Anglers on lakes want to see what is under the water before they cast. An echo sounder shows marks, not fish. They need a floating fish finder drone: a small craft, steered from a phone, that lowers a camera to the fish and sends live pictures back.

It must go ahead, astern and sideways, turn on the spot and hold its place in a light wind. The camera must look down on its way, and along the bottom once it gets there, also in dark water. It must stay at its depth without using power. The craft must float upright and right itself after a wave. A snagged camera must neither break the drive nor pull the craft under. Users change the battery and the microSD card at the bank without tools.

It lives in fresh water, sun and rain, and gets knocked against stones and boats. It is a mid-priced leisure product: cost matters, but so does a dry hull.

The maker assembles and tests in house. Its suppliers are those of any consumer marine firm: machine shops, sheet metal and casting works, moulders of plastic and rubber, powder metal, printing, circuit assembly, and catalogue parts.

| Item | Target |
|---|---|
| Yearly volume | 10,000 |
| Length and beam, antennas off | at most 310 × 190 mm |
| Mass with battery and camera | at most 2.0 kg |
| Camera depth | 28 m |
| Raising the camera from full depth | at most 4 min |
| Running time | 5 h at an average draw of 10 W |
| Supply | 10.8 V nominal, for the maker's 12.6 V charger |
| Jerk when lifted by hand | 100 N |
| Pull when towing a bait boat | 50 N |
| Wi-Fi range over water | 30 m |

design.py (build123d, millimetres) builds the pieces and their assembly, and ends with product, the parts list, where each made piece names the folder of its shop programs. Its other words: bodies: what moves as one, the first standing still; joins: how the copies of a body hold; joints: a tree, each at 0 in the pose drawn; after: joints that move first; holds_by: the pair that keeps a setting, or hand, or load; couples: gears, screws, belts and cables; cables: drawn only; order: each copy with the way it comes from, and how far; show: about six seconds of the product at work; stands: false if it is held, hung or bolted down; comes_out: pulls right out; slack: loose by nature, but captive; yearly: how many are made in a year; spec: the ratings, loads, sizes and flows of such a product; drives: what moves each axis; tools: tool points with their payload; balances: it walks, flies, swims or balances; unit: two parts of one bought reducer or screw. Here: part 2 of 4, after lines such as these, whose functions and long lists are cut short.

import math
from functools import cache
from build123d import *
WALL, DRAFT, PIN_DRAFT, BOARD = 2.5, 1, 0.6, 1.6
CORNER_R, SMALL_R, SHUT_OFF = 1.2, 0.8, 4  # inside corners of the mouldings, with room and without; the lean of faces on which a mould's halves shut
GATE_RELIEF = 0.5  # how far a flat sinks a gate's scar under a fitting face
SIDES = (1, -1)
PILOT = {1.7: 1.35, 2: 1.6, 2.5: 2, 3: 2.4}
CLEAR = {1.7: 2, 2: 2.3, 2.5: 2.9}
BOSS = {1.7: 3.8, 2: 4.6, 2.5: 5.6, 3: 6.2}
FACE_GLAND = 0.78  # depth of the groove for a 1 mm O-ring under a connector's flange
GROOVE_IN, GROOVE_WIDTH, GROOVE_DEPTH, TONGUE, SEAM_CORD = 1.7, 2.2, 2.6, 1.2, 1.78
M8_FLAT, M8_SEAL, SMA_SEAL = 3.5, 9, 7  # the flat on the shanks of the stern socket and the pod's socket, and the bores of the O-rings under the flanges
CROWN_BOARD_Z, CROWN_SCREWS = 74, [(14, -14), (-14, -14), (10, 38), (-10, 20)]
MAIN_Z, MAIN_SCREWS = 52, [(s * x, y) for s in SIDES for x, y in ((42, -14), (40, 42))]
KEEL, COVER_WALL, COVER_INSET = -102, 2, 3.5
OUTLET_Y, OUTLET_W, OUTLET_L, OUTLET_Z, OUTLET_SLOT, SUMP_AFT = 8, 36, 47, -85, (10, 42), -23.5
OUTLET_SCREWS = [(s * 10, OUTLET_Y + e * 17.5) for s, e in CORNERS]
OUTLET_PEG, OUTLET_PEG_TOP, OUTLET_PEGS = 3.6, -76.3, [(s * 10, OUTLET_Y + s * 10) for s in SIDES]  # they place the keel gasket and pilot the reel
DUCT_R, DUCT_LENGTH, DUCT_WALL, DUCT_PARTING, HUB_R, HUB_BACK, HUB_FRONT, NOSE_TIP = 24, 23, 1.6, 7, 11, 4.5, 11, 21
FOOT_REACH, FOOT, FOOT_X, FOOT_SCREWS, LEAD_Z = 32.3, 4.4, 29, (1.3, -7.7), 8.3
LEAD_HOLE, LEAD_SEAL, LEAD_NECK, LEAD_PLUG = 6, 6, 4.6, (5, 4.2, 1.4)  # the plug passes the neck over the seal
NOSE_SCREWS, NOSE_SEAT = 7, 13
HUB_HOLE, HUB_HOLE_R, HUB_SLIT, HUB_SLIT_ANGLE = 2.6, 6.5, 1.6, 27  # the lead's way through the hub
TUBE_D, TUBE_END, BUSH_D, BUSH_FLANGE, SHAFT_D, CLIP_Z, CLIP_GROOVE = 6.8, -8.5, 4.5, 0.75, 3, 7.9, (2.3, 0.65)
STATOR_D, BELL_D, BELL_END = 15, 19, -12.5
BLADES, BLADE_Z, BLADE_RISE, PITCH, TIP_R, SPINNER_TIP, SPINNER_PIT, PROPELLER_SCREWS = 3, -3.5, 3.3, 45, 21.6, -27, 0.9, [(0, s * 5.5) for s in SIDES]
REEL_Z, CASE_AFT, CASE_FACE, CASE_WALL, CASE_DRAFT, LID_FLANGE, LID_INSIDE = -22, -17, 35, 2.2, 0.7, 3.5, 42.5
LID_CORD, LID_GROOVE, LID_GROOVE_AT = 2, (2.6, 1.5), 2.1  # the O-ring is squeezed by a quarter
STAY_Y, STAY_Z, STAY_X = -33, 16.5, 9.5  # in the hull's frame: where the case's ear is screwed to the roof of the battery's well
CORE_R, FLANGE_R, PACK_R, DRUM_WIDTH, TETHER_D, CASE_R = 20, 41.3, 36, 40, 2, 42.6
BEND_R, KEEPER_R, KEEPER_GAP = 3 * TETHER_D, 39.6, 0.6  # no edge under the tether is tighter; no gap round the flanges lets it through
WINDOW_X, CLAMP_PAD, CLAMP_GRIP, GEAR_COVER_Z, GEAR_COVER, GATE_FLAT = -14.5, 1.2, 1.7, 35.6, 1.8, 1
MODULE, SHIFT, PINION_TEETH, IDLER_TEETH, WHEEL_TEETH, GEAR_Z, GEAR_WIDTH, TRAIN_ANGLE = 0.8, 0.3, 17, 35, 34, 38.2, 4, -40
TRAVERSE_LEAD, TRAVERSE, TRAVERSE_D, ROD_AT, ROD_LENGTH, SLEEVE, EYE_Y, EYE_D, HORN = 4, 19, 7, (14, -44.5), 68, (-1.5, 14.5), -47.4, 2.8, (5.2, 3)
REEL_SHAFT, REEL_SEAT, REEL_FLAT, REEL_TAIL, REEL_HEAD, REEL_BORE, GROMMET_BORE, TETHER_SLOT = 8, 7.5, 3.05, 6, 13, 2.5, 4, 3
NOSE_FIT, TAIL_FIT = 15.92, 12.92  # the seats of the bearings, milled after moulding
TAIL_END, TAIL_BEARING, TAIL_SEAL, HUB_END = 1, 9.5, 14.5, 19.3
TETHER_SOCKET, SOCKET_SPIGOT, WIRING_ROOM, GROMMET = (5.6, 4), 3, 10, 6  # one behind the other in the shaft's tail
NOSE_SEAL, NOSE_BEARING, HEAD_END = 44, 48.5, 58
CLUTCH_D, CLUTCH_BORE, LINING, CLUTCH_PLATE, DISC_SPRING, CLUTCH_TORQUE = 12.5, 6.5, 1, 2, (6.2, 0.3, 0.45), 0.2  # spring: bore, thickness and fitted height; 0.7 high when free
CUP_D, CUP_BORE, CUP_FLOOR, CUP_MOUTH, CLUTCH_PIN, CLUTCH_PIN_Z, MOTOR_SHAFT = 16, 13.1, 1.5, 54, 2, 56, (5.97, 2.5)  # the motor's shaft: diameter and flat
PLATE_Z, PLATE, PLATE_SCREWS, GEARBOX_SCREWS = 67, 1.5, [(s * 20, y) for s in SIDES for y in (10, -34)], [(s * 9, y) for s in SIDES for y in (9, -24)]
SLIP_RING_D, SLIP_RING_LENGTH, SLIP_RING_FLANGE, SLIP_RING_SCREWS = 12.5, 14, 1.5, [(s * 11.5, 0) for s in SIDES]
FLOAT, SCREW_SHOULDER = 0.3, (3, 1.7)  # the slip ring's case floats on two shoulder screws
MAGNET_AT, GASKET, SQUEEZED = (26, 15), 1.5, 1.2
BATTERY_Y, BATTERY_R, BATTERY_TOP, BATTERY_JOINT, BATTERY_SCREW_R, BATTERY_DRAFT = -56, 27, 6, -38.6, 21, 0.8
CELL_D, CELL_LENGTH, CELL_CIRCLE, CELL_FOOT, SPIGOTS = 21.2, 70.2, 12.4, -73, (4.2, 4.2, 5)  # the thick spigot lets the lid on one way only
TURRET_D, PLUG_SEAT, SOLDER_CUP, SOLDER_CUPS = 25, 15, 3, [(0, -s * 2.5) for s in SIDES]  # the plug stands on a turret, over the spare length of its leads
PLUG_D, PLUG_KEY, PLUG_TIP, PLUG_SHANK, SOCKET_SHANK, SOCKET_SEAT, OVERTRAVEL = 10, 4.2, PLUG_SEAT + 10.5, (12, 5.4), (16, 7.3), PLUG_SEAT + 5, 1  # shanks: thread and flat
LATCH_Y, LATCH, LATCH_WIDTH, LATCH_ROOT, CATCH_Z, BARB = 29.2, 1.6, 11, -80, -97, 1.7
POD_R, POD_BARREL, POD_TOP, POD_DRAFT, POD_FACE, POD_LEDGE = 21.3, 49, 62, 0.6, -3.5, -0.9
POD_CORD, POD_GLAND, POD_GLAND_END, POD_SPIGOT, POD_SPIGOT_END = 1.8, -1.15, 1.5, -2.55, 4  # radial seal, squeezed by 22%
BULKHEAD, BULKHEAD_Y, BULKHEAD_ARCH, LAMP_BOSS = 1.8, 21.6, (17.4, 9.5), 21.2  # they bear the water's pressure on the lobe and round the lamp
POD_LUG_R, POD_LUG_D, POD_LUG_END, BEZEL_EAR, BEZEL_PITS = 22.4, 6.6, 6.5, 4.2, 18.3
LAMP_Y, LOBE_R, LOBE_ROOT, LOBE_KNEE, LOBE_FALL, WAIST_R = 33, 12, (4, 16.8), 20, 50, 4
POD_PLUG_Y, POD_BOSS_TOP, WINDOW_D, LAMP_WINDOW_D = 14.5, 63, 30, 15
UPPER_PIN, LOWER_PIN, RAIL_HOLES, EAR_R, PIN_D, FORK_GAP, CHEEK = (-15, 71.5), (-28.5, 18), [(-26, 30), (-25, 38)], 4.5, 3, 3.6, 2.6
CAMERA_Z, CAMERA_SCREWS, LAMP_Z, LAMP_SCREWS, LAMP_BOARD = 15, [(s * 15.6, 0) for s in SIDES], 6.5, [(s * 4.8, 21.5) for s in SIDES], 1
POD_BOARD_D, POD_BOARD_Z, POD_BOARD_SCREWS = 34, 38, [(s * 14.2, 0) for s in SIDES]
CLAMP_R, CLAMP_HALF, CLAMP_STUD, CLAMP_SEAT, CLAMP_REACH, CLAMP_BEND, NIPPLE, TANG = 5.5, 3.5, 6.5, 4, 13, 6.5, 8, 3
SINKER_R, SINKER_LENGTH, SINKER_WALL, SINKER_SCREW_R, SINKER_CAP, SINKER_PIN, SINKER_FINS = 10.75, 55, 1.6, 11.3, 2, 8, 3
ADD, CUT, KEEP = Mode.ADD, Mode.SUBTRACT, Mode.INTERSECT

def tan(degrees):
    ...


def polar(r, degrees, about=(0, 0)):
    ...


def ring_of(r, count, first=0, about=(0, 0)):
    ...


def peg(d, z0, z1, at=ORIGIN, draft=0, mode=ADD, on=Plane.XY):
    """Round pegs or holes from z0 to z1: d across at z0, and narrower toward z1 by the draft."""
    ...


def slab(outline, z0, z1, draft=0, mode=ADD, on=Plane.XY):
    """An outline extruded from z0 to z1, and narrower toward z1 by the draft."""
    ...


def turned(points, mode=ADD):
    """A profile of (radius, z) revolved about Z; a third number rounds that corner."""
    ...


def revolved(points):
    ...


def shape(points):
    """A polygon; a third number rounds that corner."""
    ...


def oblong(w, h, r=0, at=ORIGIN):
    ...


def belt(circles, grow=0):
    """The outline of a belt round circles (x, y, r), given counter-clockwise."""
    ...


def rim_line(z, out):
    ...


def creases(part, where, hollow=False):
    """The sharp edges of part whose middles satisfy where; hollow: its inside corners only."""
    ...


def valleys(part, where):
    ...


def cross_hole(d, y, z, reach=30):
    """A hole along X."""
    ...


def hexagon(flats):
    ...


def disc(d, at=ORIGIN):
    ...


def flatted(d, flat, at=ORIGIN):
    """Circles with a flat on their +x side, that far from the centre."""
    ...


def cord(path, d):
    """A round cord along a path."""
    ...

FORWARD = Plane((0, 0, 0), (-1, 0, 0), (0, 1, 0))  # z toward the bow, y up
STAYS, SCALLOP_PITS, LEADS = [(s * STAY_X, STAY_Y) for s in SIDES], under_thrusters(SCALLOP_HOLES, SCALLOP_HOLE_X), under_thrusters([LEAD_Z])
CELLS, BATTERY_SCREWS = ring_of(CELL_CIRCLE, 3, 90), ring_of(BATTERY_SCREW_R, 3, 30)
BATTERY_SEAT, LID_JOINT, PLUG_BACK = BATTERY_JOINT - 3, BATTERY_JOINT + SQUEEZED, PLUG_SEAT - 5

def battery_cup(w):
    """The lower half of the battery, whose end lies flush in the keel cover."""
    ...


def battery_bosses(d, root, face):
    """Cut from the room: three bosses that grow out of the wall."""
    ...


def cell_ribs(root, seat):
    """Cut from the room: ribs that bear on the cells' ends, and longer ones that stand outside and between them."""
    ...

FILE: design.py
def make_battery_base():
    with BuildPart() as room:
        add(battery_cup(WALL))
        battery_bosses(10.2, KEEL, BATTERY_JOINT)
        fillet(creases(room.part, lambda m: m.Z < BATTERY_JOINT - 5), CORNER_R)
        cell_ribs(KEEL, CELL_FOOT - 1)  # foam pads on them take up the cells' tolerance
    with BuildPart() as p:
        add(battery_cup(0))
        add(room.part, mode=CUT)
        peg(6.6, KEEL, BATTERY_SEAT, BATTERY_SCREWS, PIN_DRAFT, CUT)
        peg(CLEAR[2.5], BATTERY_SEAT, BATTERY_JOINT, BATTERY_SCREWS, mode=CUT)
        for at, d in zip(BATTERY_SCREWS, SPIGOTS):
            peg(d + 0.2, BATTERY_JOINT - 1, BATTERY_JOINT, [at], mode=CUT)
        # the latch: a spring arm whose barb rests on the keel cover, with a tab for the thumb
        face, tab = LATCH_Y + LATCH, KEEL - 1
        slab(shape([(BATTERY_R - 1.5, LATCH_ROOT), (LATCH_Y - 0.3, LATCH_ROOT, 1), (LATCH_Y, tab), (face - 0.1, tab), (face, CATCH_Z), (face + BARB, CATCH_Z), (face + BARB, CATCH_Z + 0.6),
                    (face, CATCH_Z + 4.5), (face, LATCH_ROOT + 2.2, 1.5), (BATTERY_R - 1.5, LATCH_ROOT + 2.2)]), -LATCH_WIDTH / 2, LATCH_WIDTH / 2, on=Plane.YZ)
    return p.part


def make_battery_lid():
    inside = BATTERY_TOP - WALL
    with BuildPart() as room:
        peg(2 * (BATTERY_R - WALL), LID_JOINT, inside, draft=BATTERY_DRAFT)
        peg(TURRET_D - 2 * WALL + 0.1, inside, PLUG_SEAT - WALL, draft=BATTERY_DRAFT)
        battery_bosses(8.8, inside, LID_JOINT)
        cell_ribs(inside, CELL_FOOT + CELL_LENGTH)
    with BuildPart() as p:
        peg(2 * BATTERY_R, LID_JOINT, BATTERY_TOP, draft=BATTERY_DRAFT)
        fillet(p.edges().group_by(Axis.Z)[-1], 2)
        peg(TURRET_D, BATTERY_TOP, PLUG_SEAT, draft=BATTERY_DRAFT)
        fillet(p.edges().group_by(Axis.Z)[-1], 2)
        slab(oblong(BATTERY_R, 2 * GATE_RELIEF, at=[(0, -BATTERY_R)]), LID_JOINT, BATTERY_TOP, -BATTERY_DRAFT, CUT)  # a flat keeps the gate's scar off the well
        add(room.part, mode=CUT)
        for at, d in zip(BATTERY_SCREWS, SPIGOTS):
            peg(d, LID_JOINT, BATTERY_JOINT - 1, [at])  # spigots that locate the halves and limit the squeeze
        peg(5.8, BATTERY_TOP, LID_JOINT + 10.5, BATTERY_SCREWS, PIN_DRAFT, CUT)
        peg(PILOT[2.5] + 0.1, BATTERY_JOINT - 1, LID_JOINT + 8.6, BATTERY_SCREWS, PIN_DRAFT, CUT)
        slab(flatted(PLUG_SHANK[0] + 0.15, PLUG_SHANK[1] + 0.08), PLUG_SEAT - WALL, PLUG_SEAT, mode=CUT)
    return p.part


def battery_gasket_outline():
    with BuildSketch() as s:
        Circle(BATTERY_R - 0.1)
        Circle(BATTERY_R - 3.4, mode=CUT)
        add(disc(10.8, BATTERY_SCREWS))
        add([disc(d + 0.2, [at]) for at, d in zip(BATTERY_SCREWS, SPIGOTS)], mode=CUT)
    return s.sketch


def make_battery_gasket():
    with BuildPart() as p:
        slab(battery_gasket_outline(), 0, GASKET)
    return p.part


# ---------------------------------------------------------------- thrusters

NOSE_HOLES, SLIT = ring_of(NOSE_SCREWS, 3, 60), Plane.XY.rotated((0, 0, HUB_SLIT_ANGLE))


def make_duct():
    """Ring, three struts, the motor's hub with its bearing tube, and the foot."""
    end, mid, lean = DUCT_LENGTH / 2, DUCT_PARTING, tan(0.8)
    inner, back, front = DUCT_R - DUCT_WALL, (mid + end) * lean, (end - mid) * lean
    with BuildPart() as p:
        turned([(DUCT_R, mid), (DUCT_R - front, end, 0.4), (inner + front, end, 0.4), (inner, mid), (inner + back, -end, 0.4), (DUCT_R - back, -end, 0.4)])
        for z in (HUB_BACK, HUB_FRONT):
            peg(2 * HUB_R, mid, z, draft=DRAFT)
            for k in range(3):
                slab(oblong(14.2, 3.2 if k else FOOT, at=[(16.2, 0)]), mid, z, 4 if k else DRAFT, on=Plane.XY.rotated((0, 0, 120 * k)))
        slab(shape([(inner + 0.7, -end + 0.6), (FOOT_REACH - 0.2, -end + 0.6, 1.5), (FOOT_REACH, mid), (FOOT_REACH - 0.1, end - 0.5, 1), (inner + 0.7, end - 0.5)]), -FOOT / 2, FOOT / 2, on=Plane.XZ)
        peg(2 * HUB_R - 4.8, HUB_FRONT, mid, draft=DRAFT, mode=CUT)
        peg(BOSS[1.7] + 0.2, mid, HUB_FRONT + 0.8, NOSE_HOLES, DRAFT)
        peg(PILOT[1.7], HUB_BACK, HUB_FRONT + 1, NOSE_HOLES, mode=CUT)
        # bearing tube with the stator's shoulder, reamed through in one pass for both bushes
        turned([(0, HUB_BACK), (4.4, HUB_BACK), (4.4, 2.6), (TUBE_D / 2, 2.6), (TUBE_D / 2 - 0.14, TUBE_END + 0.4), (TUBE_D / 2 - 0.3, TUBE_END), (0, TUBE_END)])
        peg(BUSH_D, mid, TUBE_END, mode=CUT)
        # the lead's way: through the hub's floor, along a groove in the strut, and up through the foot. All of it is open to one side, so the cores are laid in with seal and plug on them
        peg(HUB_HOLE, HUB_BACK, mid, [(HUB_HOLE_R, 0)], mode=CUT, on=SLIT)
        for z in (HUB_BACK, HUB_FRONT):
            slab(oblong(6, HUB_SLIT + 2 * abs(z - mid) * tan(DRAFT), at=[(HUB_HOLE_R + 3, 0)]), z, mid, DRAFT, CUT, SLIT)
        slab(oblong(20, 2.5, at=[(17, 0)]), end + 0.5, mid, DRAFT, CUT)
        slab(oblong(6.5, 8, at=[(FOOT_X - 1.2, 0)]), end + 0.5, mid, DRAFT, CUT)
        peg(CLEAR[2.5], -FOOT, FOOT, [(FOOT_X, z) for z in FOOT_SCREWS], mode=CUT, on=Plane.XZ)
    return p.part


def bullet(r, base, tip, belly):
    """A round nose from radius r at z = base to its tip."""
    with BuildPart() as p:
        with BuildSketch(Plane.XZ):
            with BuildLine():
                ThreePointArc((r, base), (r * belly, base + (tip - base) * belly), (0.8, tip))
                Polyline((0.8, tip), (0, tip), (0, base), (r, base))
            make_face()
        revolve()
    return p.part


def make_nose_cone():
    with BuildPart() as room:
        add(bullet(HUB_R - 2.4, HUB_FRONT, NOSE_TIP - 2.2, 0.57))
        peg(6, NOSE_TIP, HUB_FRONT, NOSE_HOLES, DRAFT, CUT)
    with BuildPart() as p:
        add(bullet(HUB_R, HUB_FRONT, NOSE_TIP, 0.59))
        add(room.part, mode=CUT)
        peg(BOSS[1.7] + 0.3, HUB_FRONT, HUB_FRONT + 0.8, NOSE_HOLES, mode=CUT)
        peg(CLEAR[1.7], HUB_FRONT, NOSE_SEAT, NOSE_HOLES, mode=CUT)
        peg(3.8, NOSE_TIP, NOSE_SEAT, NOSE_HOLES, DRAFT, CUT)
        slab(oblong(2, HUB_SLIT - 0.1, at=[(HUB_R - 1.25, 0)]), HUB_FRONT, HUB_BACK + 0.2, PIN_DRAFT, on=SLIT)  # a tongue shuts the hub's slit behind the lead
    return p.part


BLADE_STATIONS = ((9.3, 1.7), (13.5, 1.5), (18, 1.3), (22, 1.1))  # radius, thickness


def blade_chord(r, hand):
    """Half the chord at radius r, across and along the axis."""
    return hand * 2 * math.pi * r * BLADE_RISE / PITCH, BLADE_RISE


def blade(hand):
    sections = []
    for r, thick in BLADE_STATIONS:
        (c, h), land = blade_chord(r, hand), 0.45
        bulge = thick / 2 * math.hypot(c, h) / abs(c)
        at = lambda t, up: (r, t * c, BLADE_Z + t * h + up)
        sections.append(Wire([Edge.make_three_point_arc(at(-1, land), at(0, bulge), at(1, land)), Edge.make_line(at(1, land), at(1, -land)),
                              Edge.make_three_point_arc(at(1, -land), at(0, -bulge), at(-1, -land)), Edge.make_line(at(-1, -land), at(-1, land))]))
    with BuildPart() as p:
        add(Solid.make_loft(sections))
        peg(2 * TIP_R, -10, 3, mode=KEEP)
    return p.part


def propeller(hand):
    """Three blades on a hub that slips over the rotor's bell."""
    r, mouth, waist = HUB_R + 0.3, HUB_BACK - 0.8, BLADE_Z + BLADE_RISE + 0.5
    with BuildPart() as room:
        peg(BELL_D + 0.4, mouth, BELL_END, draft=0.5)
        with BuildPart():
            add(bullet(r - 2.2, BELL_END, SPINNER_TIP + 2, 0.66))
            peg(7.4, SPINNER_TIP, BELL_END, PROPELLER_SCREWS, DRAFT, CUT)
            peg(4.2, BELL_END, SPINNER_TIP + 3, draft=DRAFT)
    with BuildPart() as p:
        turned([(0, mouth), (r - 0.1, mouth), (r, waist), (r - 0.15, BELL_END), (0, BELL_END)])
        add(bullet(r - 0.15, BELL_END, SPINNER_TIP, 0.66))
        add([Rot(0, 0, 360 * k / BLADES + 30) * blade(hand) for k in range(BLADES)])
        add(room.part, mode=CUT)
        peg(3, SPINNER_TIP, SPINNER_TIP + SPINNER_PIT, draft=DRAFT, mode=CUT)
        peg(4.8, SPINNER_TIP, BELL_END - 2, PROPELLER_SCREWS, DRAFT, CUT)
        peg(CLEAR[2], BELL_END - 2, BELL_END, PROPELLER_SCREWS, mode=CUT)
    return p.part


def make_right_propeller():
    return propeller(1)


def make_left_propeller():
    return propeller(-1)


SHAFT_END, SHAFT_HEAD = CLIP_Z + 2.1, (3.9, 0.9)


def make_thruster_shaft():
    """A headed pin with a groove for an E-clip DIN 6799 2.3"""
    r, (head, high), (groove, wide) = SHAFT_D / 2, SHAFT_HEAD, CLIP_GROOVE
    with BuildPart() as p:
        turned([(0, BELL_END - high), (head / 2 - 0.2, BELL_END - high), (head / 2, BELL_END - high + 0.2), (head / 2, BELL_END), (r, BELL_END), (r, SHAFT_END - 0.3), (r - 0.3, SHAFT_END), (0, SHAFT_END)])
        turned([(groove / 2, CLIP_Z), (SHAFT_D, CLIP_Z), (SHAFT_D, CLIP_Z + wide), (groove / 2, CLIP_Z + wide)], CUT)
    return p.part


# ---------------------------------------------------------------- reel

REEL = FORWARD.shift_origin((0, 0, REEL_Z))
IDLER_AT = polar(MODULE * (PINION_TEETH + IDLER_TEETH) / 2, TRAIN_ANGLE)
SCREW_AT = polar(MODULE * (PINION_TEETH + 2 * IDLER_TEETH + WHEEL_TEETH) / 2, TRAIN_ANGLE)
CHIN = [(s * 16, -43) for s in (-1, 1)]
CASE = [(0, 0, CASE_R), *((*c, 8.6) for c in CHIN), (*SCREW_AT, 9.8)]  # the room in the case, at its face
TRAY = [*CASE[:3], (*SCREW_AT, 15.5)]  # the room in the lid, which takes the gears
LID_EDGE, TRAY_SIDE = 5.2, 16  # the screws' distance from the room, and the way that the tray's straight side faces
GEAR_CORNER = [(polar(CASE_R + LID_EDGE, TRAY_SIDE, polar(20, TRAY_SIDE - 90)), TRAY_SIDE), *((polar(TRAY[3][2] + LID_EDGE, a, SCREW_AT), a) for a in (TRAY_SIDE, -50))]
WALL_SCREWS = [*(polar(CASE_R + LID_EDGE, TRAY_SIDE + 38 * k) for k in range(6)), *(polar(CASE[1][2] + LID_EDGE, a, c) for a, c in zip((235, 280), CHIN))]
LID_SCREWS = [*WALL_SCREWS, *(at for at, out in GEAR_CORNER)]
LID_PEGS, GEAR_COVER_SCREWS = [polar(CASE_R + LID_EDGE, a) for a in (35, 187)], [polar(32, a) for a in (100, 215)]
NECK_FACE = OUTLET_Z + WALL + SQUEEZED - REEL_Z
CASE_FLOOR = CHIN[0][1] - CASE[1][2]
DRUM_AFT, DRUM_FORE = OUTLET_Y - DRUM_WIDTH / 2, OUTLET_Y + DRUM_WIDTH / 2
JOURNAL, JOURNAL_AFT, JOURNAL_FORE, SEAT_MOUTH, END_PLAY, IDLER_STUB = 4, CASE_AFT - 1.2, LID_INSIDE + 4.4, CASE_AFT + 3.8, 1, 6
PAWL_NUT, PAWL_ANGLE, PAWL_LUG, PAWL_LUG_ANGLE, GUIDE_ARM = (11, 8), 70, 9.2, 215, 3
ROD_END, EAR_Y, EAR = JOURNAL_AFT + END_PLAY + ROD_LENGTH, STAY_Z - REEL_Z, 2.5
# Inside the drum the tether curls round the first of its clamp's screws, and runs from there into the shaft
WEB_Z, CURL = DRUM_FORE, (BEND_R, BEND_R)
TETHER_HOLE_Z, TETHER_SCREWS = WEB_Z - CLAMP_PAD, [CURL, polar(10.5, -45, CURL)]
SLOT_ENDS = (TETHER_HOLE_Z - BEND_R + 1.7, WEB_Z - 1.7)

def make_reel_case():
    """The wet well of the drum. Its hub reaches into the drum and holds a seal, a bearing and the slip ring; its neck stands on the keel, and its ear on the battery's well."""
    back, free = CASE_AFT - WALL, SLIP_RING_D / 2 + FLOAT + 0.1
    screws, pegs = ([(-x, y) for x, y in places] for places in (OUTLET_SCREWS, OUTLET_PEGS))
    with BuildPart() as pocket:
        slab(oblong(25, OUTLET_SLOT[1] + 0.4, 2, [(0, OUTLET_Y)]), -NECK_FACE, -CASE_FLOOR + CASE_WALL, DRAFT, on=Plane.XZ)
        fillet(pocket.edges().group_by(Axis.Y)[-1], SMALL_R)
        for d, places in ((BOSS[2.5] + 0.4, screws), (OUTLET_PEG + 3.4, pegs)):
            with BuildPart(mode=CUT) as bosses:
                slab(oblong(40, 60, at=[(0, OUTLET_Y)]), -CASE_FLOOR, -CASE_FLOOR + CASE_WALL, on=Plane.XZ)
                peg(d, -CASE_FLOOR, -NECK_FACE, places, DRAFT, on=Plane.XZ)
                fillet(valleys(bosses.part, lambda m: m.Y > NECK_FACE), SMALL_R)
    with BuildPart() as neck:
        slab(belt(CASE, CASE_WALL), CASE_FACE, back, CASE_DRAFT)
        slab(shape([(-15.2, CASE_AFT + 0.8, 3), (15.2, CASE_AFT + 0.8, 3), (15.2, CASE_FACE - 1.8, 0.5), (-15.2, CASE_FACE - 1.8, 0.5)]), -CASE_FLOOR + 1, -NECK_FACE, DRAFT, on=Plane.XZ)
        fillet(valleys(neck.part, lambda m: m.Y < CASE_FLOOR), SMALL_R)
        slab(oblong(36, 14, at=[(0, NECK_FACE)]), CASE_FACE, CASE_AFT - 0.3, mode=KEEP)
    with BuildPart() as p:
        slab(belt(CASE, CASE_WALL), CASE_FACE, back, CASE_DRAFT)
        fillet(p.edges().group_by(Axis.Z)[0], 2)
        slab(belt(TRAY, 7.6), CASE_FACE, CASE_FACE - WALL)
        fillet(valleys(p.part, lambda m: m.Z > 0), CORNER_R)
        peg(6.6, CASE_FACE, CASE_FACE - 5.5, WALL_SCREWS, DRAFT)
        for at, out in GEAR_CORNER:  # where the flange stands off the wall, ribs tie its bosses back
            slab(belt([(*at, BOSS[2] / 2), (*polar(-9.5, out, at), 1.2)]), CASE_FACE, CASE_FACE - 5.5, DRAFT)
        add(neck.part)
        slab(oblong(2 * STAY_X + 7, EAR + 2 * (CASE_AFT - STAY_Y) * tan(0.5), at=[(0, EAR_Y + EAR / 2)]), CASE_AFT, STAY_Y - 3.5, 0.5)
        peg(CLEAR[2.5] + 0.3, -EAR_Y + 1, -EAR_Y - EAR - 1, STAYS, mode=CUT, on=Plane.XZ)
        with BuildPart(mode=CUT) as well:
            slab(belt(CASE), CASE_FACE, CASE_AFT, CASE_DRAFT)
            fillet(well.edges().group_by(Axis.Z)[0], CORNER_R)
        peg(2.4, CASE_FACE, CASE_FACE + 2.5, LID_PEGS, 3)
        peg(PILOT[2] + 0.05, CASE_FACE, CASE_FACE - 5.5, LID_SCREWS, PIN_DRAFT, CUT)
        # a ring closes the gap behind the drum's flange; a flat lets the guide by
        with BuildPart():
            slab(Rot(0, 0, -90) * flatted(2 * CASE_R - 0.4, FLANGE_R + 0.1), CASE_AFT, DRUM_AFT - WALL - KEEPER_GAP)
            peg(2 * KEEPER_R, DRUM_AFT - WALL - KEEPER_GAP, CASE_AFT, draft=DRAFT, mode=CUT)
        # neck
        add(pocket.part, mode=CUT)
        slab(oblong(*OUTLET_SLOT, 3, [(0, OUTLET_Y)]), -CASE_FLOOR - 1.5, -CASE_FLOOR + 3, mode=CUT, on=Plane.XZ)
        peg(4.6, -NECK_FACE, SQUEEZED - NECK_FACE, screws, 15, on=Plane.XZ)  # feet that limit the gasket's squeeze
        peg(OUTLET_PEG + 0.15, -NECK_FACE, REEL_Z - OUTLET_PEG_TOP - 0.4, pegs, PIN_DRAFT, CUT, Plane.XZ)
        peg(OUTLET_PEG + 1.2, -NECK_FACE, -NECK_FACE - 0.7, pegs, 45, CUT, Plane.XZ)
        peg(PILOT[2.5] + 0.1, SQUEEZED - NECK_FACE, -CASE_FLOOR - 1.5, screws, PIN_DRAFT, CUT, Plane.XZ)
        # hub: bearing 686 on a shoulder and lip seal 6 x 14 x 4, both from the wet side; from the dry side, the room in which the slip ring floats
        peg(18.8, CASE_AFT, HUB_END, draft=PIN_DRAFT)
        fillet(valleys(p.part, lambda m: math.hypot(m.X, m.Y) < KEEPER_R + 0.1), CORNER_R)  # roots of the hub, the ring and the ear
        peg(BOSS[2] + 0.6, CASE_AFT, CASE_AFT + 5, SLIP_RING_SCREWS, DRAFT)
        turned([(0, back), (free + 0.7, back), (free + 0.2, back + 0.5), (free - 0.1, TAIL_BEARING - 2), (5.3, TAIL_BEARING - 2), (5.3, TAIL_BEARING), (TAIL_FIT / 2, TAIL_BEARING),
                (TAIL_FIT / 2, TAIL_SEAL - 0.4), (TAIL_FIT / 2 + 0.3, TAIL_SEAL), (6.96, TAIL_SEAL), (7.04, TAIL_SEAL + 4), (7.5, HUB_END), (0, HUB_END)], CUT)
        peg(PILOT[2] + 0.05, back, back + 6, SLIP_RING_SCREWS, PIN_DRAFT, CUT)
        # blind seats of the level wind, with funnels that find its two tips
        peg(9, CASE_AFT, SEAT_MOUTH, [SCREW_AT, ROD_AT], DRAFT)
        peg(JOURNAL + 3.2, SEAT_MOUTH, SEAT_MOUTH - 1.6, [SCREW_AT, ROD_AT], 45, CUT)
        peg(JOURNAL + 0.24, SEAT_MOUTH, JOURNAL_AFT, [SCREW_AT, ROD_AT], PIN_DRAFT, CUT)
    return p.part


def make_reel_lid():
    outside, (wide, deep) = LID_INSIDE + WALL, LID_GROOVE
    with BuildPart() as groove:
        slab(belt(TRAY, LID_GROOVE_AT + wide / 2), CASE_FACE, CASE_FACE + deep)
        slab(belt(TRAY, LID_GROOVE_AT - wide / 2), CASE_FACE, CASE_FACE + deep, mode=CUT)
    with BuildPart() as p:
        slab(belt(TRAY, 7.6), CASE_FACE, CASE_FACE + LID_FLANGE, DRAFT)
        slab(belt(TRAY, CASE_WALL + 0.4), CASE_FACE, outside, DRAFT)
        fillet(p.edges().group_by(Axis.Z)[-1], 2)
        fillet(valleys(p.part, lambda m: m.Z < outside), 0.7)  # as much as the screws' heads leave
        peg(21, outside, NOSE_BEARING + 5, draft=DRAFT)
        peg(8.4, outside, JOURNAL_FORE + 2, [SCREW_AT], DRAFT)
        peg(8.4, outside, ROD_END + 2, [ROD_AT], DRAFT)
        peg(BOSS[2.5] + 0.6, outside, PLATE_Z, PLATE_SCREWS, 0.8)
        fillet(valleys(p.part, lambda m: m.Z > LID_INSIDE), CORNER_R)
        with BuildPart(mode=CUT) as tray:
            slab(belt(TRAY), CASE_FACE, LID_INSIDE, DRAFT)
            fillet(tray.edges().group_by(Axis.Z)[-1], SMALL_R)
        add(groove.part, mode=CUT)
        # the idler's stub and two posts carry the gear cover
        peg(9, LID_INSIDE, GEAR_Z + GEAR_WIDTH + 0.1, [IDLER_AT])
        peg(IDLER_STUB + 0.05, LID_INSIDE, GEAR_Z - 0.2, [IDLER_AT], PIN_DRAFT)
        peg(PILOT[2] + 0.05, GEAR_Z - 0.2, outside - 1.5, [IDLER_AT], PIN_DRAFT, CUT)
        peg(BOSS[2], LID_INSIDE, GEAR_COVER_Z + GEAR_COVER, GEAR_COVER_SCREWS, DRAFT)
        peg(PILOT[2] + 0.05, GEAR_COVER_Z + GEAR_COVER, outside - 1.5, GEAR_COVER_SCREWS, PIN_DRAFT, CUT)
        # lip seal 8 x 14 x 4, bearing 688
        turned([(0, LID_INSIDE), (4.6, LID_INSIDE), (4.6, NOSE_SEAL), (6.96, NOSE_SEAL), (7.04, NOSE_BEARING), (NOSE_FIT / 2, NOSE_BEARING), (NOSE_FIT / 2, NOSE_BEARING + 3.8), (8.3, NOSE_BEARING + 5), (0, NOSE_BEARING + 5)], CUT)
        # the traverse screw runs in its seat, and the rod is pressed home in a deep one
        peg(JOURNAL + 1, LID_INSIDE, LID_INSIDE + 0.6, [SCREW_AT, ROD_AT], 45, CUT)
        peg(JOURNAL + 0.24, LID_INSIDE, JOURNAL_FORE, [SCREW_AT], PIN_DRAFT, CUT)
        peg(JOURNAL - 0.04, LID_INSIDE, ROD_END, [ROD_AT], mode=CUT)
        peg(PILOT[2.5] + 0.1, PLATE_Z, PLATE_Z - 10, PLATE_SCREWS, PIN_DRAFT, CUT)
        peg(3, LID_INSIDE, PLATE_Z - 12, PLATE_SCREWS, PIN_DRAFT, CUT)
        peg(CLEAR[2], CASE_FACE, outside, LID_SCREWS, mode=CUT)
        peg(2.5, CASE_FACE, outside, LID_PEGS, mode=CUT)
    return p.part


def make_gear_cover():
    """Shuts the gears off from the tether and keeps them in mesh; its ring closes the gap in front of the drum's flange."""
    back, rim_z = GEAR_COVER_Z + GEAR_COVER, DRUM_FORE + WALL + KEEPER_GAP
    with BuildPart() as p:
        slab(belt(TRAY, -0.25), GEAR_COVER_Z, back, DRAFT)
        slab(oblong(CASE_R, 2 * GATE_FLAT, at=[(0, CASE_R)]), GEAR_COVER_Z, back, mode=CUT)  # a flat keeps the gate's scar off the lid
        turned([(KEEPER_R, rim_z), (KEEPER_R + 1.3, rim_z), (KEEPER_R + 1.4, GEAR_COVER_Z), (KEEPER_R - 0.1, GEAR_COVER_Z)])
        peg(10, back, GEAR_Z - 0.2, [IDLER_AT, SCREW_AT])
        peg(13.8, GEAR_COVER_Z, back, mode=CUT)
        peg(TRAVERSE_D + 0.25, GEAR_COVER_Z, GEAR_Z, [SCREW_AT], mode=CUT)
        peg(JOURNAL + 3.9, GEAR_COVER_Z, back, [ROD_AT], mode=CUT)
        peg(CLEAR[2], GEAR_COVER_Z, GEAR_Z, [IDLER_AT, *GEAR_COVER_SCREWS], mode=CUT)
    return p.part


def tether_grip(z0, z1):
    """The drum's pad or the clamp on it, each with half of the curved groove that squeezes the tether."""
    with BuildPart() as p:
        slab(belt([(*at, r) for at, r in zip(TETHER_SCREWS, (3.9, 3.3))]), z0, z1, DRAFT)
        with Locations((*CURL, TETHER_HOLE_Z)):
            Torus(BEND_R, CLAMP_GRIP / 2, mode=CUT)
    return p.part


def tether_window():
    """The tether's way through the drum's core: along a chord, round a lip of the least bend."""
    lip = (WINDOW_X + BEND_R + 1, -math.sqrt((CORE_R - BEND_R - 0.1) ** 2 - (WINDOW_X + BEND_R + 1) ** 2))
    with BuildSketch() as s:
        add(shape([(WINDOW_X - 1.6, -3), (WINDOW_X - 2, -CORE_R), (lip[0], -CORE_R), polar(CORE_R, math.degrees(math.atan2(lip[1], lip[0]))), lip, (WINDOW_X + 1, lip[1]), (WINDOW_X + 1, -3)]))
        add(disc(2 * BEND_R, [lip]), mode=CUT)
    return s.sketch


def make_drum():
    """The corners of its core are as round as the tether, whose end turns lie in them."""
    aft, fore, hub, grip, root = DRUM_AFT - WALL, DRUM_FORE + WALL, 6.4, WEB_Z + 8.5, TETHER_D / 2
    with BuildPart() as p:
        turned([(CORE_R - 2, aft), (FLANGE_R, aft), (FLANGE_R, DRUM_AFT - 0.4, 0.8), (CORE_R, DRUM_AFT, root), (CORE_R, DRUM_FORE, root), (FLANGE_R, DRUM_FORE + 0.4, 0.8), (FLANGE_R, fore),
                (hub + 0.2, fore, 1), (hub, GEAR_Z), (0, GEAR_Z), (0, WEB_Z), (CORE_R - WALL, WEB_Z, root)])
        slab(flatted(REEL_SEAT - 0.05, REEL_FLAT), WEB_Z, grip, mode=CUT)
        slab(flatted(REEL_SEAT + 0.8, REEL_FLAT + 0.42), GEAR_Z, grip, 13, CUT)
        # the tether's window, and the pad and bosses of its clamp
        slab(tether_window(), TETHER_HOLE_Z - 1.5, WEB_Z, mode=CUT)
        add(tether_grip(WEB_Z, TETHER_HOLE_Z))
        peg(BOSS[2], fore, fore + 2, TETHER_SCREWS, DRAFT)
        peg(PILOT[2], TETHER_HOLE_Z, fore + 2, TETHER_SCREWS, mode=CUT)
        # the magnet is longer than its gap to the case, so it can't leave its pocket
        peg(7, aft, aft - 1.3, [MAGNET_AT])
        peg(3.9, aft - 1.3, aft + 0.7, [MAGNET_AT], mode=CUT)
    return p.part


def make_tether_clamp():
    with BuildPart() as p:
        add(tether_grip(TETHER_HOLE_Z, TETHER_HOLE_Z - 3))
        peg(CLEAR[2], TETHER_HOLE_Z, TETHER_HOLE_Z - 3, TETHER_SCREWS, mode=CUT)
    return p.part


HEAD_START, GROMMET_SEAT = NOSE_BEARING + 5, TAIL_END + SOCKET_SPIGOT + WIRING_ROOM + GROMMET
CLUTCH_MIDDLE = HEAD_END + LINING + CLUTCH_PLATE + DISC_SPRING[2]
CLUTCH_END = 2 * CLUTCH_MIDDLE - HEAD_END


def make_reel_shaft():
    """The tether enters by a slot and is sealed in the tail; the face of the head is one side of the slip clutch.
    Slot and flat lie on steps that are thinner than the nose seal's lip, and a cone leads the lip on to its track."""
    r, seat, tail, head, bore, shoulder = REEL_SHAFT / 2, REEL_SEAT / 2, REEL_TAIL / 2, REEL_HEAD / 2, REEL_BORE / 2, GEAR_Z + GEAR_WIDTH
    with BuildPart() as p:
        turned([(0, TAIL_END), (tail - 0.4, TAIL_END), (tail, TAIL_END + 0.8), (tail, WEB_Z), (seat - 0.3, WEB_Z), (seat, WEB_Z + 0.6), (seat, shoulder + 0.2), (r, NOSE_SEAL), (r, HEAD_START), (head - 1.5, HEAD_START),
                (head, CUP_MOUTH), (head, HEAD_END - 0.3), (head - 0.3, HEAD_END), (0, HEAD_END)])
        turned([(0, TAIL_END), (GROMMET_BORE / 2 + 0.3, TAIL_END), (GROMMET_BORE / 2, TAIL_END + 0.3), (GROMMET_BORE / 2, GROMMET_SEAT), (bore, GROMMET_SEAT), (bore, SLOT_ENDS[0] + 2),
                (0, SLOT_ENDS[0] + 2 + bore * tan(20))], CUT)
        slab(oblong(4, 10, at=[(REEL_FLAT + 2, 0)]), WEB_Z, shoulder, mode=CUT)
        slab(belt([(0, z, TETHER_SLOT / 2) for z in SLOT_ENDS]), 0, head, mode=CUT, on=Plane.YZ)
        cross_hole(CLUTCH_PIN, 0, CLUTCH_PIN_Z)
    return p.part


def make_clutch_cup():
    """Pinned over the shaft's head, it holds the springs at their height; its floor is the other side of the slip clutch."""
    r, bore, top = CUP_D / 2, CUP_BORE / 2, CLUTCH_END + CUP_FLOOR
    with BuildPart() as p:
        turned([(bore + 0.3, CUP_MOUTH), (r - 0.3, CUP_MOUTH), (r, CUP_MOUTH + 0.3), (r, top), (CLUTCH_BORE / 2, top), (CLUTCH_BORE / 2, CLUTCH_END), (bore, CLUTCH_END), (bore, CUP_MOUTH + 0.3)])
        cross_hole(CLUTCH_PIN, 0, CLUTCH_PIN_Z)
    return p.part


def make_clutch_plate():
    """Two slide on the flat of the gearmotor's 6 mm D shaft, and the springs between them press each against its lining."""
    with BuildPart() as p:
        peg(CLUTCH_D, 0, CLUTCH_PLATE)
        slab(flatted(MOTOR_SHAFT[0] + 0.18, MOTOR_SHAFT[1] + 0.08), 0, CLUTCH_PLATE, mode=CUT)
    return p.part


def gear_outline(teeth, shift, first):
    """Involute teeth of 20 degrees, each flank as two arcs, thinned for backlash; one tooth points to the angle first."""
    pitch = MODULE * teeth / 2
    base, tip, root = pitch * math.cos(math.radians(20)), pitch + (1 + shift) * MODULE, pitch - (1.25 - shift) * MODULE
    involute = lambda r: math.degrees(math.sqrt(max(r / base, 1) ** 2 - 1) - math.acos(min(base / r, 1)))
    half = lambda r: math.degrees(((math.pi / 2 + 2 * shift * tan(20)) * MODULE - 0.08) / 2 / pitch) + involute(pitch) - involute(r)
    start = max(base, root)
    radii = [start + (tip - start) * t for t in (0, 0.15, 0.4, 0.7, 1)]
    edges = []
    for k in range(teeth):
        a = first + 360 * k / teeth
        up, down = ([polar(r, a + s * half(r)) for r in radii] for s in (-1, 1))
        feet = polar(root, a - half(root)), polar(root, a + half(root)), polar(root, a + 360 / teeth - half(root))
        edges += [Edge.make_three_point_arc(*flank[i:i + 3]) for flank in (up, down) for i in (0, 2)]
        edges += [Edge.make_line(up[-1], down[-1]), Edge.make_line(feet[1], feet[2])]
        if start > root:
            edges += [Edge.make_line(feet[0], up[0]), Edge.make_line(feet[1], down[0])]
    return Face(Wire(edges))


def gear(teeth, shift, first, bore):
    with BuildPart() as p:
        slab(gear_outline(teeth, shift, first), 0, GEAR_WIDTH)
        if teeth > 30:
            peg(5.5, 0, GEAR_WIDTH, ring_of(7.8, 4, 45), mode=CUT)
        slab(bore, 0, GEAR_WIDTH, mode=CUT)
    return p.part


def make_pinion():
    return gear(PINION_TEETH, SHIFT, TRAIN_ANGLE, flatted(REEL_SEAT + 0.1, REEL_FLAT + 0.05))


def make_idler():
    return gear(IDLER_TEETH, -SHIFT, 0, disc(IDLER_STUB + 0.25))


def make_traverse_wheel():
    return gear(WHEEL_TEETH, SHIFT, 180 / WHEEL_TEETH, flatted(JOURNAL + 1.1, 2.15))


EYE, GUIDE_SCREW = Plane((0, EYE_Y, 0), (1, 0, 0), (0, 1, 0)), polar(PAWL_LUG, PAWL_LUG_ANGLE, SCREW_AT)


def flare(z):
    """The trumpet from the eye's throat to z along its axis."""
    mouth = EYE_D / 2 + BEND_R - math.sqrt(BEND_R**2 - z * z)
    with BuildPart() as p:
        with BuildSketch(Plane.XZ):
            with BuildLine():
                RadiusArc((EYE_D / 2, 0), (mouth, z), math.copysign(BEND_R, z))
                Polyline((mouth, z), (0, z), (0, 0), (EYE_D / 2, 0))
            make_face()
        revolve()
    return EYE.location * p.part


def pawl_lug(grow):
    return belt([(0, 0, 2.4), (*polar(PAWL_LUG, PAWL_LUG_ANGLE), 2.4)], grow)


def make_cable_guide():
    """Slides on the rod, is screwed to the lug of the pawl nut, and leads the tether under the drum through a trumpet."""
    arm, (up, down), middle = GUIDE_ARM / 2, HORN, sum(SLEEVE) / 2
    with BuildPart() as p:
        add(EYE.location * revolved([(0, -down), (3.9, -down), (3.6, 0), (5.4, up), (0, up)]))
        for end in SLEEVE:
            peg(JOURNAL + 3.6, 0, end, [ROD_AT], DRAFT)
        slab(belt([(3, EYE_Y, 2), (*ROD_AT, 2.5)]), -arm, arm)
        slab(belt([(*ROD_AT, 3), (*GUIDE_SCREW, 3)]), -arm, arm)
        for end in (-arm, arm + 2):
            peg(8, 0, end, [GUIDE_SCREW], DRAFT)
        for end in SLEEVE:
            peg(JOURNAL + 0.32, end, middle, [ROD_AT], 0.5, CUT)
        slab(Pos(*SCREW_AT) * pawl_lug(0.05), arm, arm + 2, mode=CUT)
        peg(PAWL_NUT[0] + 0.1, -arm, arm + 2, [SCREW_AT], mode=CUT)
        peg(CLEAR[2], -arm, arm, [GUIDE_SCREW], mode=CUT)
        add([flare(up), flare(-down)], mode=CUT)
    return p.part


def motor_plate_outline():
    with BuildSketch() as s:
        add(oblong(51, 55, 4, [(0, -12)]))
        add([disc(8.2), disc(3.4, GEARBOX_SCREWS), disc(CLEAR[2.5], PLATE_SCREWS)], mode=CUT)
    return s.sketch


def make_motor_plate():
    with BuildPart() as p:
        slab(motor_plate_outline(), 0, PLATE)
    return p.part


# ---------------------------------------------------------------- camera pod, clamps and sinker

LOBE = [(0, LAMP_Y, LOBE_R), (0, *LOBE_ROOT)]
BEZEL_TURNS = range(45, 360, 90)
BEZEL_SCREWS = [polar(POD_LUG_R, a) for a in BEZEL_TURNS]


def pod_outline(grow):
    with BuildSketch() as s:
        Circle(POD_R + grow)
        add(belt(LOBE, grow))
        fillet([v for v in s.vertices() if abs(math.hypot(v.X, v.Y) - POD_R - grow) < 1e-3 and v.Y > 5], WAIST_R - grow)
    return s.sketch


@cache
def pod_body(depth=0):
    """Barrel, lamp lobe and the plug's boss on its back: the skin at depth 0, the room at depth 1."""
    w = WALL * depth
    r, shoulder = POD_R - w, POD_R - w - POD_BARREL * tan(POD_DRAFT)
    with BuildPart() as lobe:
        slab(belt(LOBE, -w), 0, POD_BARREL + 1 - w, POD_DRAFT)
        split(bisect_by=Plane((0, LAMP_Y + LOBE_R, LOBE_KNEE), (1, 0, 0), (0, tan(LOBE_FALL), 1)).offset(-w), keep=Keep.BOTTOM)
        fillet(creases(lobe.part, lambda m: m.Z > 5), 5 - w)
    with BuildPart() as p:
        with BuildSketch(Plane.XZ):
            with BuildLine():
                Polyline((0, POD_TOP - w), (0, 0), (r, 0), (shoulder, POD_BARREL))
                Spline((shoulder, POD_BARREL), (shoulder * 0.72, POD_TOP - 3.8 - 0.85 * w), (0, POD_TOP - w), tangents=((-tan(POD_DRAFT), 1), (-1, 0)))
            make_face()
        revolve()
        add(lobe.part)
        if not depth:
            fillet(creases(p.part, lambda m: m.Z > 5), WAIST_R)
        peg(16 - 1.76 * w, POD_BARREL - 9, POD_BOSS_TOP - w, [(0, POD_PLUG_Y)], DRAFT)
    return p.part


def fork_gap(top):
    """The room between the cheeks of the rail, with draft toward its open side."""
    with BuildPart() as p:
        slab(shape([(-FORK_GAP / 2 + 0.15, -8), (-FORK_GAP / 2 - 0.45, -70), (FORK_GAP / 2 + 0.45, -70), (FORK_GAP / 2 - 0.15, -8)]), 10, top)
    return p.part


def spokes(wide, inner, outer):
    """Four bars with round ends, on the radii of the bezel's screws."""
    with BuildSketch() as s:
        add([belt([(*polar(r, a), wide / 2) for r in (inner, outer)]) for a in BEZEL_TURNS])
    return s.sketch


def make_pod_housing():
    outer = FORK_GAP / 2 + CHEEK
    with BuildPart() as room:
        add(pod_body(1))
        fillet(room.edges().group_by(Axis.Z)[-1], SMALL_R)
        peg(BOSS[1.7] + 2 * (POD_TOP - POD_BOARD_Z) * tan(0.55), POD_TOP, POD_BOARD_Z, POD_BOARD_SCREWS, 0.55, CUT)
        wide, high = BULKHEAD_ARCH  # a bulkhead props the waist apart, and arches over the lamp's board
        slab(oblong(2 * POD_R, BULKHEAD + 2 * (POD_BARREL - high) * tan(0.55), at=[(0, BULKHEAD_Y)]), POD_BARREL, -1, 0.55, CUT)
        fillet([e for face in room.faces() if abs(face.center().Y - BULKHEAD_Y) < BULKHEAD and abs(face.normal_at().Y) > 0.99 for e in face.edges() if (e @ 0.5).Z > 1], SMALL_R)
        with BuildPart():
            slab(shape([(-wide / 2 - 1, -1), (wide / 2 + 1, -1), (wide / 2, high, 3), (-wide / 2, high, 3)]), -BULKHEAD_Y - 4, -BULKHEAD_Y + 4, on=Plane.XZ)
            slab(oblong(2 * POD_R, 8, at=[(0, BULKHEAD_Y)]), -1, POD_SPIGOT_END + 1)
            add(pod_body(1), mode=KEEP)
    with BuildPart() as p:
        with BuildPart():
            slab(belt([(*UPPER_PIN, EAR_R), (*LOWER_PIN, EAR_R), (-17, LOWER_PIN[1] - 2, 3), (-13, POD_BARREL + 6, 3)]), -outer, outer, on=Plane.YZ)
            add(fork_gap(UPPER_PIN[1] + 6), mode=CUT)
        add(pod_body())
        fillet([e for e in valleys(p.part, lambda m: m.Y < -8) if e.length > 2 * CHEEK], SMALL_R)
        peg(11, POD_TOP - 2, POD_TOP + 0.4, [(0, -0.5)])
        slab(pod_outline(0.9), POD_FACE, 2, DRAFT)
        peg(POD_LUG_D, POD_FACE, POD_LUG_END, BEZEL_SCREWS, DRAFT)
        add(room.part, mode=CUT)
        # the skirt's ledge stops the bezel; behind it a lead-in, the seal's gland and the spigot's bore. The screws stay outside the seal.
        slab(pod_outline(-0.1), POD_FACE, POD_LEDGE, DRAFT, CUT)
        slab(spokes(BEZEL_EAR + 0.3, POD_R - 3, POD_LUG_R), POD_FACE, POD_LEDGE, DRAFT, CUT)
        slab(pod_outline(POD_GLAND + 0.35), POD_LEDGE, POD_LEDGE + 0.7, 30, CUT)
        slab(pod_outline(POD_GLAND + 0.02), POD_LEDGE, POD_GLAND_END, DRAFT, CUT)
        slab(pod_outline(POD_SPIGOT + 0.17), POD_GLAND_END, POD_SPIGOT_END + 0.5, DRAFT, CUT)
        peg(PILOT[1.7] + 0.05, POD_LEDGE, POD_LUG_END - 1, BEZEL_SCREWS, PIN_DRAFT, CUT)
        peg(PILOT[1.7] + 0.05, POD_BOARD_Z, POD_BOARD_Z + 6, POD_BOARD_SCREWS, PIN_DRAFT, CUT)
        slab(flatted(8.1, M8_FLAT + 0.05, [(0, POD_PLUG_Y)]), POD_BOSS_TOP - 4, POD_BOSS_TOP, mode=CUT)
        peg(6.1, POD_TOP - 4, POD_BOSS_TOP, [(0, -0.5)], mode=CUT)
        peg(PIN_D + 0.1, -outer, outer, [UPPER_PIN, LOWER_PIN, *RAIL_HOLES], mode=CUT, on=Plane.YZ)
    return p.part


def make_pod_bezel():
    """Closes the pod with a spigot that carries the seal, holds both windows, and carries the camera and the lamp on posts."""
    back, lamp = POD_LEDGE, [(0, LAMP_Y)]
    with BuildPart() as p:
        slab(pod_outline(POD_SPIGOT), back, POD_SPIGOT_END, 0.8)
        chamfer(p.edges().group_by(Axis.Z)[-1], 0.5)
        slab(pod_outline(POD_SPIGOT - 1.7), POD_SPIGOT_END, back, DRAFT, CUT)
        slab(pod_outline(-0.35), POD_FACE, back)
        slab(oblong(POD_R, 2 * GATE_RELIEF, at=[(0, 0.35 - POD_R)]), POD_FACE, back, mode=CUT)  # a flat keeps the gate's scar off the skirt
        slab(spokes(BEZEL_EAR, POD_R - 3, POD_LUG_R), POD_FACE, back)
        slab(oblong(23, 1.6, at=[(0, 16.7)]), back, POD_SPIGOT_END - 0.6, DRAFT)  # rib across the lobe, against the water's pressure
        peg(WINDOW_D + 5.6, back, 0.6)
        with BuildPart():  # the lamp's boss follows its cone, and ribs tie the lamp's posts to it
            peg(LAMP_BOSS, back, POD_SPIGOT_END - 0.2, lamp, 15)
            for at in LAMP_SCREWS:
                slab(belt([(*at, 1.2), (0, LAMP_Y, 1.2)]), back, POD_SPIGOT_END - 0.2, DRAFT)
            slab(pod_outline(POD_SPIGOT - 0.8), back, POD_SPIGOT_END, mode=KEEP)
        peg(BOSS[1.7] + 0.2, back, CAMERA_Z, CAMERA_SCREWS, 0.8)
        peg(BOSS[1.7] + 0.2, back, LAMP_Z, LAMP_SCREWS, DRAFT)
        peg(WINDOW_D + 0.3, POD_FACE, POD_FACE + 2, mode=CUT)
        peg(WINDOW_D - 4, POD_FACE, 0.6, mode=CUT)
        peg(18, POD_FACE, 1, lamp, 17, CUT)
        peg(LAMP_WINDOW_D + 0.2, 1, 2.5, lamp, mode=CUT)
        peg(LAMP_WINDOW_D - 2.4, 2.5, POD_SPIGOT_END, lamp, mode=CUT)
        # on its face: the seam between ring and lobe, four notches, and pits in ring and lobe
        with BuildPart(mode=CUT):
            turned([(POD_R - 0.5, POD_FACE), (POD_R + 0.3, POD_FACE), (POD_R + 0.2, POD_FACE + 0.5), (POD_R - 0.4, POD_FACE + 0.5)])
            slab(shape([(0, 0), polar(40, 53), polar(40, 127)]), POD_FACE, back, mode=KEEP)
        slab(spokes(1.6, WINDOW_D / 2 + 1.6, POD_R - 1.6), POD_FACE, POD_FACE + 0.8, 5, CUT)
        peg(1.4, POD_FACE, POD_FACE + 1, [*ring_of(BEZEL_PITS, 4), *((s * 9.5, 23.5) for s in SIDES)], 5, CUT)
        peg(CLEAR[1.7], POD_FACE, back, BEZEL_SCREWS, mode=CUT)
        peg(PILOT[1.7] + 0.05, CAMERA_Z, CAMERA_Z - 6, CAMERA_SCREWS, PIN_DRAFT, CUT)
        peg(PILOT[1.7] + 0.05, LAMP_Z, LAMP_Z - 6, LAMP_SCREWS, PIN_DRAFT, CUT)
    return p.part


def make_pod_gasket():
    """A round cord, moulded to the pod's outline. It is squeezed from the side, so no screw has to hold it shut"""
    with BuildPart() as p:
        add(cord(pod_outline((POD_GLAND + POD_SPIGOT) / 2).wire(), POD_CORD))
    return p.part


def clamp_shell():
    """Half a clamp, below z = 0, with a pocket that takes either the M2 nut or the screw's head."""
    peg(2 * CLAMP_R, 0, -CLAMP_HALF, draft=2)
    peg(7.4, -CLAMP_HALF, -CLAMP_STUD, draft=2)
    slab(hexagon(4.06), -CLAMP_STUD, -CLAMP_SEAT, mode=CUT)
    peg(CLEAR[2], 0, -CLAMP_SEAT, mode=CUT)


def clamp_way(side=1, tail=NIPPLE + 1):
    """The cable's way through a clamp: in from above, round the screw, and out at the side."""
    with BuildLine() as way:
        Line((0, NIPPLE + 1), (0, CLAMP_BEND))
        RadiusArc((0, CLAMP_BEND), (side * CLAMP_BEND, 0), -side * CLAMP_BEND)
        Line((side * CLAMP_BEND, 0), (side * tail, 0))
    return Wire(way.edges())


def clamp_half(side):
    with BuildPart() as p:
        peg(4.4, -4.5, -NIPPLE, on=Plane.XZ)
        peg(4.4, side * 4.5, side * NIPPLE, on=Plane.YZ)
        split(bisect_by=Plane.XY, keep=Keep.BOTTOM)
        clamp_shell()
        add(cord(clamp_way(side), TETHER_D - 0.2), mode=CUT)
    return p.part


def make_clamp_body():
    with BuildPart() as p:
        slab(belt([(0, -4.5, 3.2), (0, -CLAMP_REACH, 4.2)]), -TANG / 2, TANG / 2)
        peg(2 * CLAMP_R + 0.4, 0, TANG, mode=CUT)
        add(clamp_half(1))
        peg(PIN_D + 1, -TANG, TANG, [(0, -CLAMP_REACH)], mode=CUT)
    return p.part


def make_clamp_cap():
    return clamp_half(-1)


BEAD_OFFSET = 2.8  # the tether passes beside the screw


def make_bead_half():
    with BuildPart() as p:
        clamp_shell()
        peg(TETHER_D - 0.2, -CLAMP_R, CLAMP_R, [(BEAD_OFFSET, 0)], mode=CUT, on=Plane.XZ)
    return p.part


SINKER_SCREWS = ring_of(SINKER_SCREW_R, 3, 90)


def sinker_cup(w, top=0):
    r, foot = SINKER_R - w, -SINKER_LENGTH + w
    with BuildPart() as p:
        turned([(0, top), (r, top), (r - 0.55, foot, r - 2), (0, foot)])
    return p.part


def make_sinker_jacket():
    with BuildPart() as p:
        add(sinker_cup(0))
        peg(4.4, 0, -8, SINKER_SCREWS, DRAFT)
        for turn in (0, 90):
            slab(oblong(2 * SINKER_R - 1.4, 1.6), -SINKER_LENGTH + 10, -SINKER_LENGTH - SINKER_FINS, DRAFT, on=Plane.XY.rotated((0, 0, turn)))
        slab(shape([(0, -SINKER_LENGTH - 0.2), (-12, -SINKER_LENGTH - SINKER_FINS - 1), (12, -SINKER_LENGTH - SINKER_FINS - 1)]), -1, 1, mode=CUT, on=Plane.XZ)
        slab(shape([(0, -SINKER_LENGTH - 0.2), (-12, -SINKER_LENGTH - SINKER_FINS - 1), (12, -SINKER_LENGTH - SINKER_FINS - 1)]), -1, 1, mode=CUT, on=Plane.YZ)
        add(sinker_cup(SINKER_WALL), mode=CUT)
        peg(PILOT[1.7], 0, -6.5, SINKER_SCREWS, mode=CUT)
    return p.part

def make_sinker_cap():
    inner = SINKER_R - SINKER_WALL - 0.15
    with BuildPart() as p:
        with BuildPart():
            slab(belt([(0, SINKER_PIN, 4), (-4.5, SINKER_CAP, 1), (4.5, SINKER_CAP, 1)]), -6, 6, on=Plane.YZ)
            slab(oblong(CHEEK, 30, at=[(s * (FORK_GAP + CHEEK) / 2, 0) for s in SIDES]), 1, SINKER_PIN + 5, 0.6, KEEP)
        peg(2 * SINKER_R, 0, SINKER_CAP)
        peg(4.4, 0, SINKER_CAP, SINKER_SCREWS)
        turned([(inner - 1.4, 0), (inner, 0), (inner, -1.6), (inner - 0.4, -2), (inner - 1.4, -2)])
        peg(CLEAR[1.7], 0, SINKER_CAP, SINKER_SCREWS, mode=CUT)
        cross_hole(PIN_D + 0.1, 0, SINKER_PIN)
    return p.part


# ---------------------------------------------------------------- circuit boards

MAIN_BOARD, CROWN_BOARD = (92, 66, 14), (36, 62, 12)  # width, length, y of the middle
LAMP_OUTLINE = [(0, LAMP_Y, 8.3), (-5.5, 20.7, 2.2), (5.5, 20.7, 2.2)]


def board(outline, holes, d, thick):
    with BuildPart() as p:
        slab(outline, 0, thick)
        peg(d, 0, thick, holes, mode=CUT)
    return p.part


def make_main_board():
    return board(oblong(*MAIN_BOARD[:2], 3, [(0, MAIN_BOARD[2])]), MAIN_SCREWS, 2.2, BOARD)


def make_crown_board():
    return board(oblong(*CROWN_BOARD[:2], 3, [(0, CROWN_BOARD[2])]), CROWN_SCREWS, 2.2, BOARD)


def make_lamp_board():
    return board(belt(LAMP_OUTLINE), LAMP_SCREWS, 2, LAMP_BOARD)


def make_pod_board():
    return board(Rot(0, 0, 90) * flatted(POD_BOARD_D, 15), POD_BOARD_SCREWS, 2, LAMP_BOARD)


# ---------------------------------------------------------------- bought parts


@cache
def screw(d, length, head=None, high=None):
    """A pan head screw with a cross recess; thread-forming unless its head is given."""
    tip = [(d / 2, -length + 0.12 * d), (0.38 * d, -length)] if head else [(d / 2, -length + 0.8 * d), (0.1 * d, -length)]
    head, high = head or 1.9 * d, high or 0.83 * d
    with BuildPart() as p:
        turned([(0, high), (0.32 * head, high), (head / 2, 0.55 * high), (head / 2, 0), (d / 2, 0), *tip, (0, -length)])
        for size in ((d, 0.22 * d), (0.22 * d, d)):
            slab(oblong(*size), 0.4 * high, high, mode=CUT)
    return p.part


def nut(d, flats, high):
    with BuildPart() as p:
        slab(hexagon(flats), 0, high)
        peg(d, 0, high, mode=CUT)
    return p.part


def ring(bore, outside, z0, z1):
    return revolved([(bore / 2, z0), (outside / 2, z0), (outside / 2, z1), (bore / 2, z1)])


def o_ring(bore, section):
    with BuildPart() as p:
        Torus((bore + section) / 2, section / 2)
    return p.part


def e_clip():
    """DIN 6799 2.3, open toward -x."""
    with BuildPart() as p:
        add(ring(2.3, 6, 0, 0.6))
        slab(shape([(0, -0.97), (0, 0.97), (-1.2, 0.97), (-4, 2), (-4, -2), (-1.2, -0.97)]), 0, 1, mode=CUT)
    return p.part


def dowel(d, length):
    return revolved([(0, 0), (d / 2 - 0.2, 0), (d / 2, 0.2), (d / 2, length - 0.2), (d / 2 - 0.2, length), (0, length)])


def lip_seal(bore, outside):
    return revolved([(bore / 2 + 0.6, 0), (outside / 2 + 0.1, 0), (outside / 2 + 0.1, 4), (outside / 2 - 0.9, 4), (outside / 2 - 0.9, 1.2), (bore / 2 + 1.1, 1.2), (bore / 2 + 0.9, 3.4), (bore / 2 - 0.15, 3), (bore / 2 + 0.3, 1.6)])


SEAL_HOLES = ring_of(1.1, 3)


def ribbed(core, crest, long, ribs=3):
    """A rubber bung along z with ribs that fold into its bore."""
    pitch = long / ribs
    revolve(Plane.XZ * shape([(0, 0), *((d / 2, (k + t) * pitch) for k in range(ribs) for d, t in ((core, 0), (core, 0.15), (crest, 0.5), (core, 0.85))), (core / 2, long), (0, long)]), Axis.Z)


def wire_seal():
    """Each of the three 1 mm cores has a tight hole of its own; the seal comes threaded on the lead."""
    with BuildPart() as p:
        ribbed(LEAD_HOLE - 1, LEAD_HOLE + 0.6, LEAD_SEAL)
        peg(0.9, 0, LEAD_SEAL, SEAL_HOLES, mode=CUT)
    return p.part


def shaft_grommet():
    with BuildPart() as p:
        ribbed(GROMMET_BORE - 0.8, GROMMET_BORE + 0.3, GROMMET)
        peg(TETHER_D - 0.2, 0, GROMMET, mode=CUT)
    return p.part


def ring_nut():
    """Slotted, for a tube spanner."""
    with BuildPart() as p:
        add(ring(8, 10.2, -2.5, 0))
        slab(oblong(1.2, 12), -2.5, -1.5, mode=CUT)
    return p.part


def face_gland(bore, z, way):
    """Cut from a flange at z: the groove of an O-ring of 1 mm."""
    add(ring(bore - 0.3, bore + 2.4, z, z + way * FACE_GLAND), mode=CUT)


def spring_pin(d, length):
    """As fitted; it is 0.35 more across when free."""
    with BuildPart() as p:
        add(ring(0.6 * d, d, 0, length))
        slab(oblong(1, 0.1, at=[(0.4 * d, 0)]), 0, length, mode=CUT)
    return p.part


def disc_spring():
    """As fitted; its inner edge lies at z = 0."""
    bore, thick, high = DISC_SPRING
    return revolved([(bore / 2, 0), (CLUTCH_D / 2, high - thick), (CLUTCH_D / 2, high), (bore / 2, thick)])


def shoulder_screw():
    """Its shoulder bears on z = 0."""
    d, high = SCREW_SHOULDER
    with BuildPart() as p:
        turned([(0, high + 1.4), (2.75, high + 1.4, 0.8), (2.75, high), (d / 2, high), (d / 2, 0), (1, 0), (1, -3.8), (0.2, -5), (0, -5)])
        for size in ((2, 0.45), (0.45, 2)):
            slab(oblong(*size), high + 0.4, high + 1.4, mode=CUT)
    return p.part


def cell_pad():
    with BuildPart() as p:
        slab(oblong(6, 6, at=[(0, 17.5)]), -1.5, 0)
    return p.part


def seam_seal():
    return cord(rim_line(0, -GROOVE_IN), SEAM_CORD)


def thumb_screw():
    with BuildPart() as p:
        turned([(0, 6), (3.75, 6, 0.6), (3.75, 3.6), (1.6, 3.4), (1.6, 1.4), (2.4, 1.2), (2.4, 0), (1, 0), (1, -5), (0, -5)])
        peg(0.6, 3, 6, ring_of(3.85, 24), mode=CUT)
    return p.part
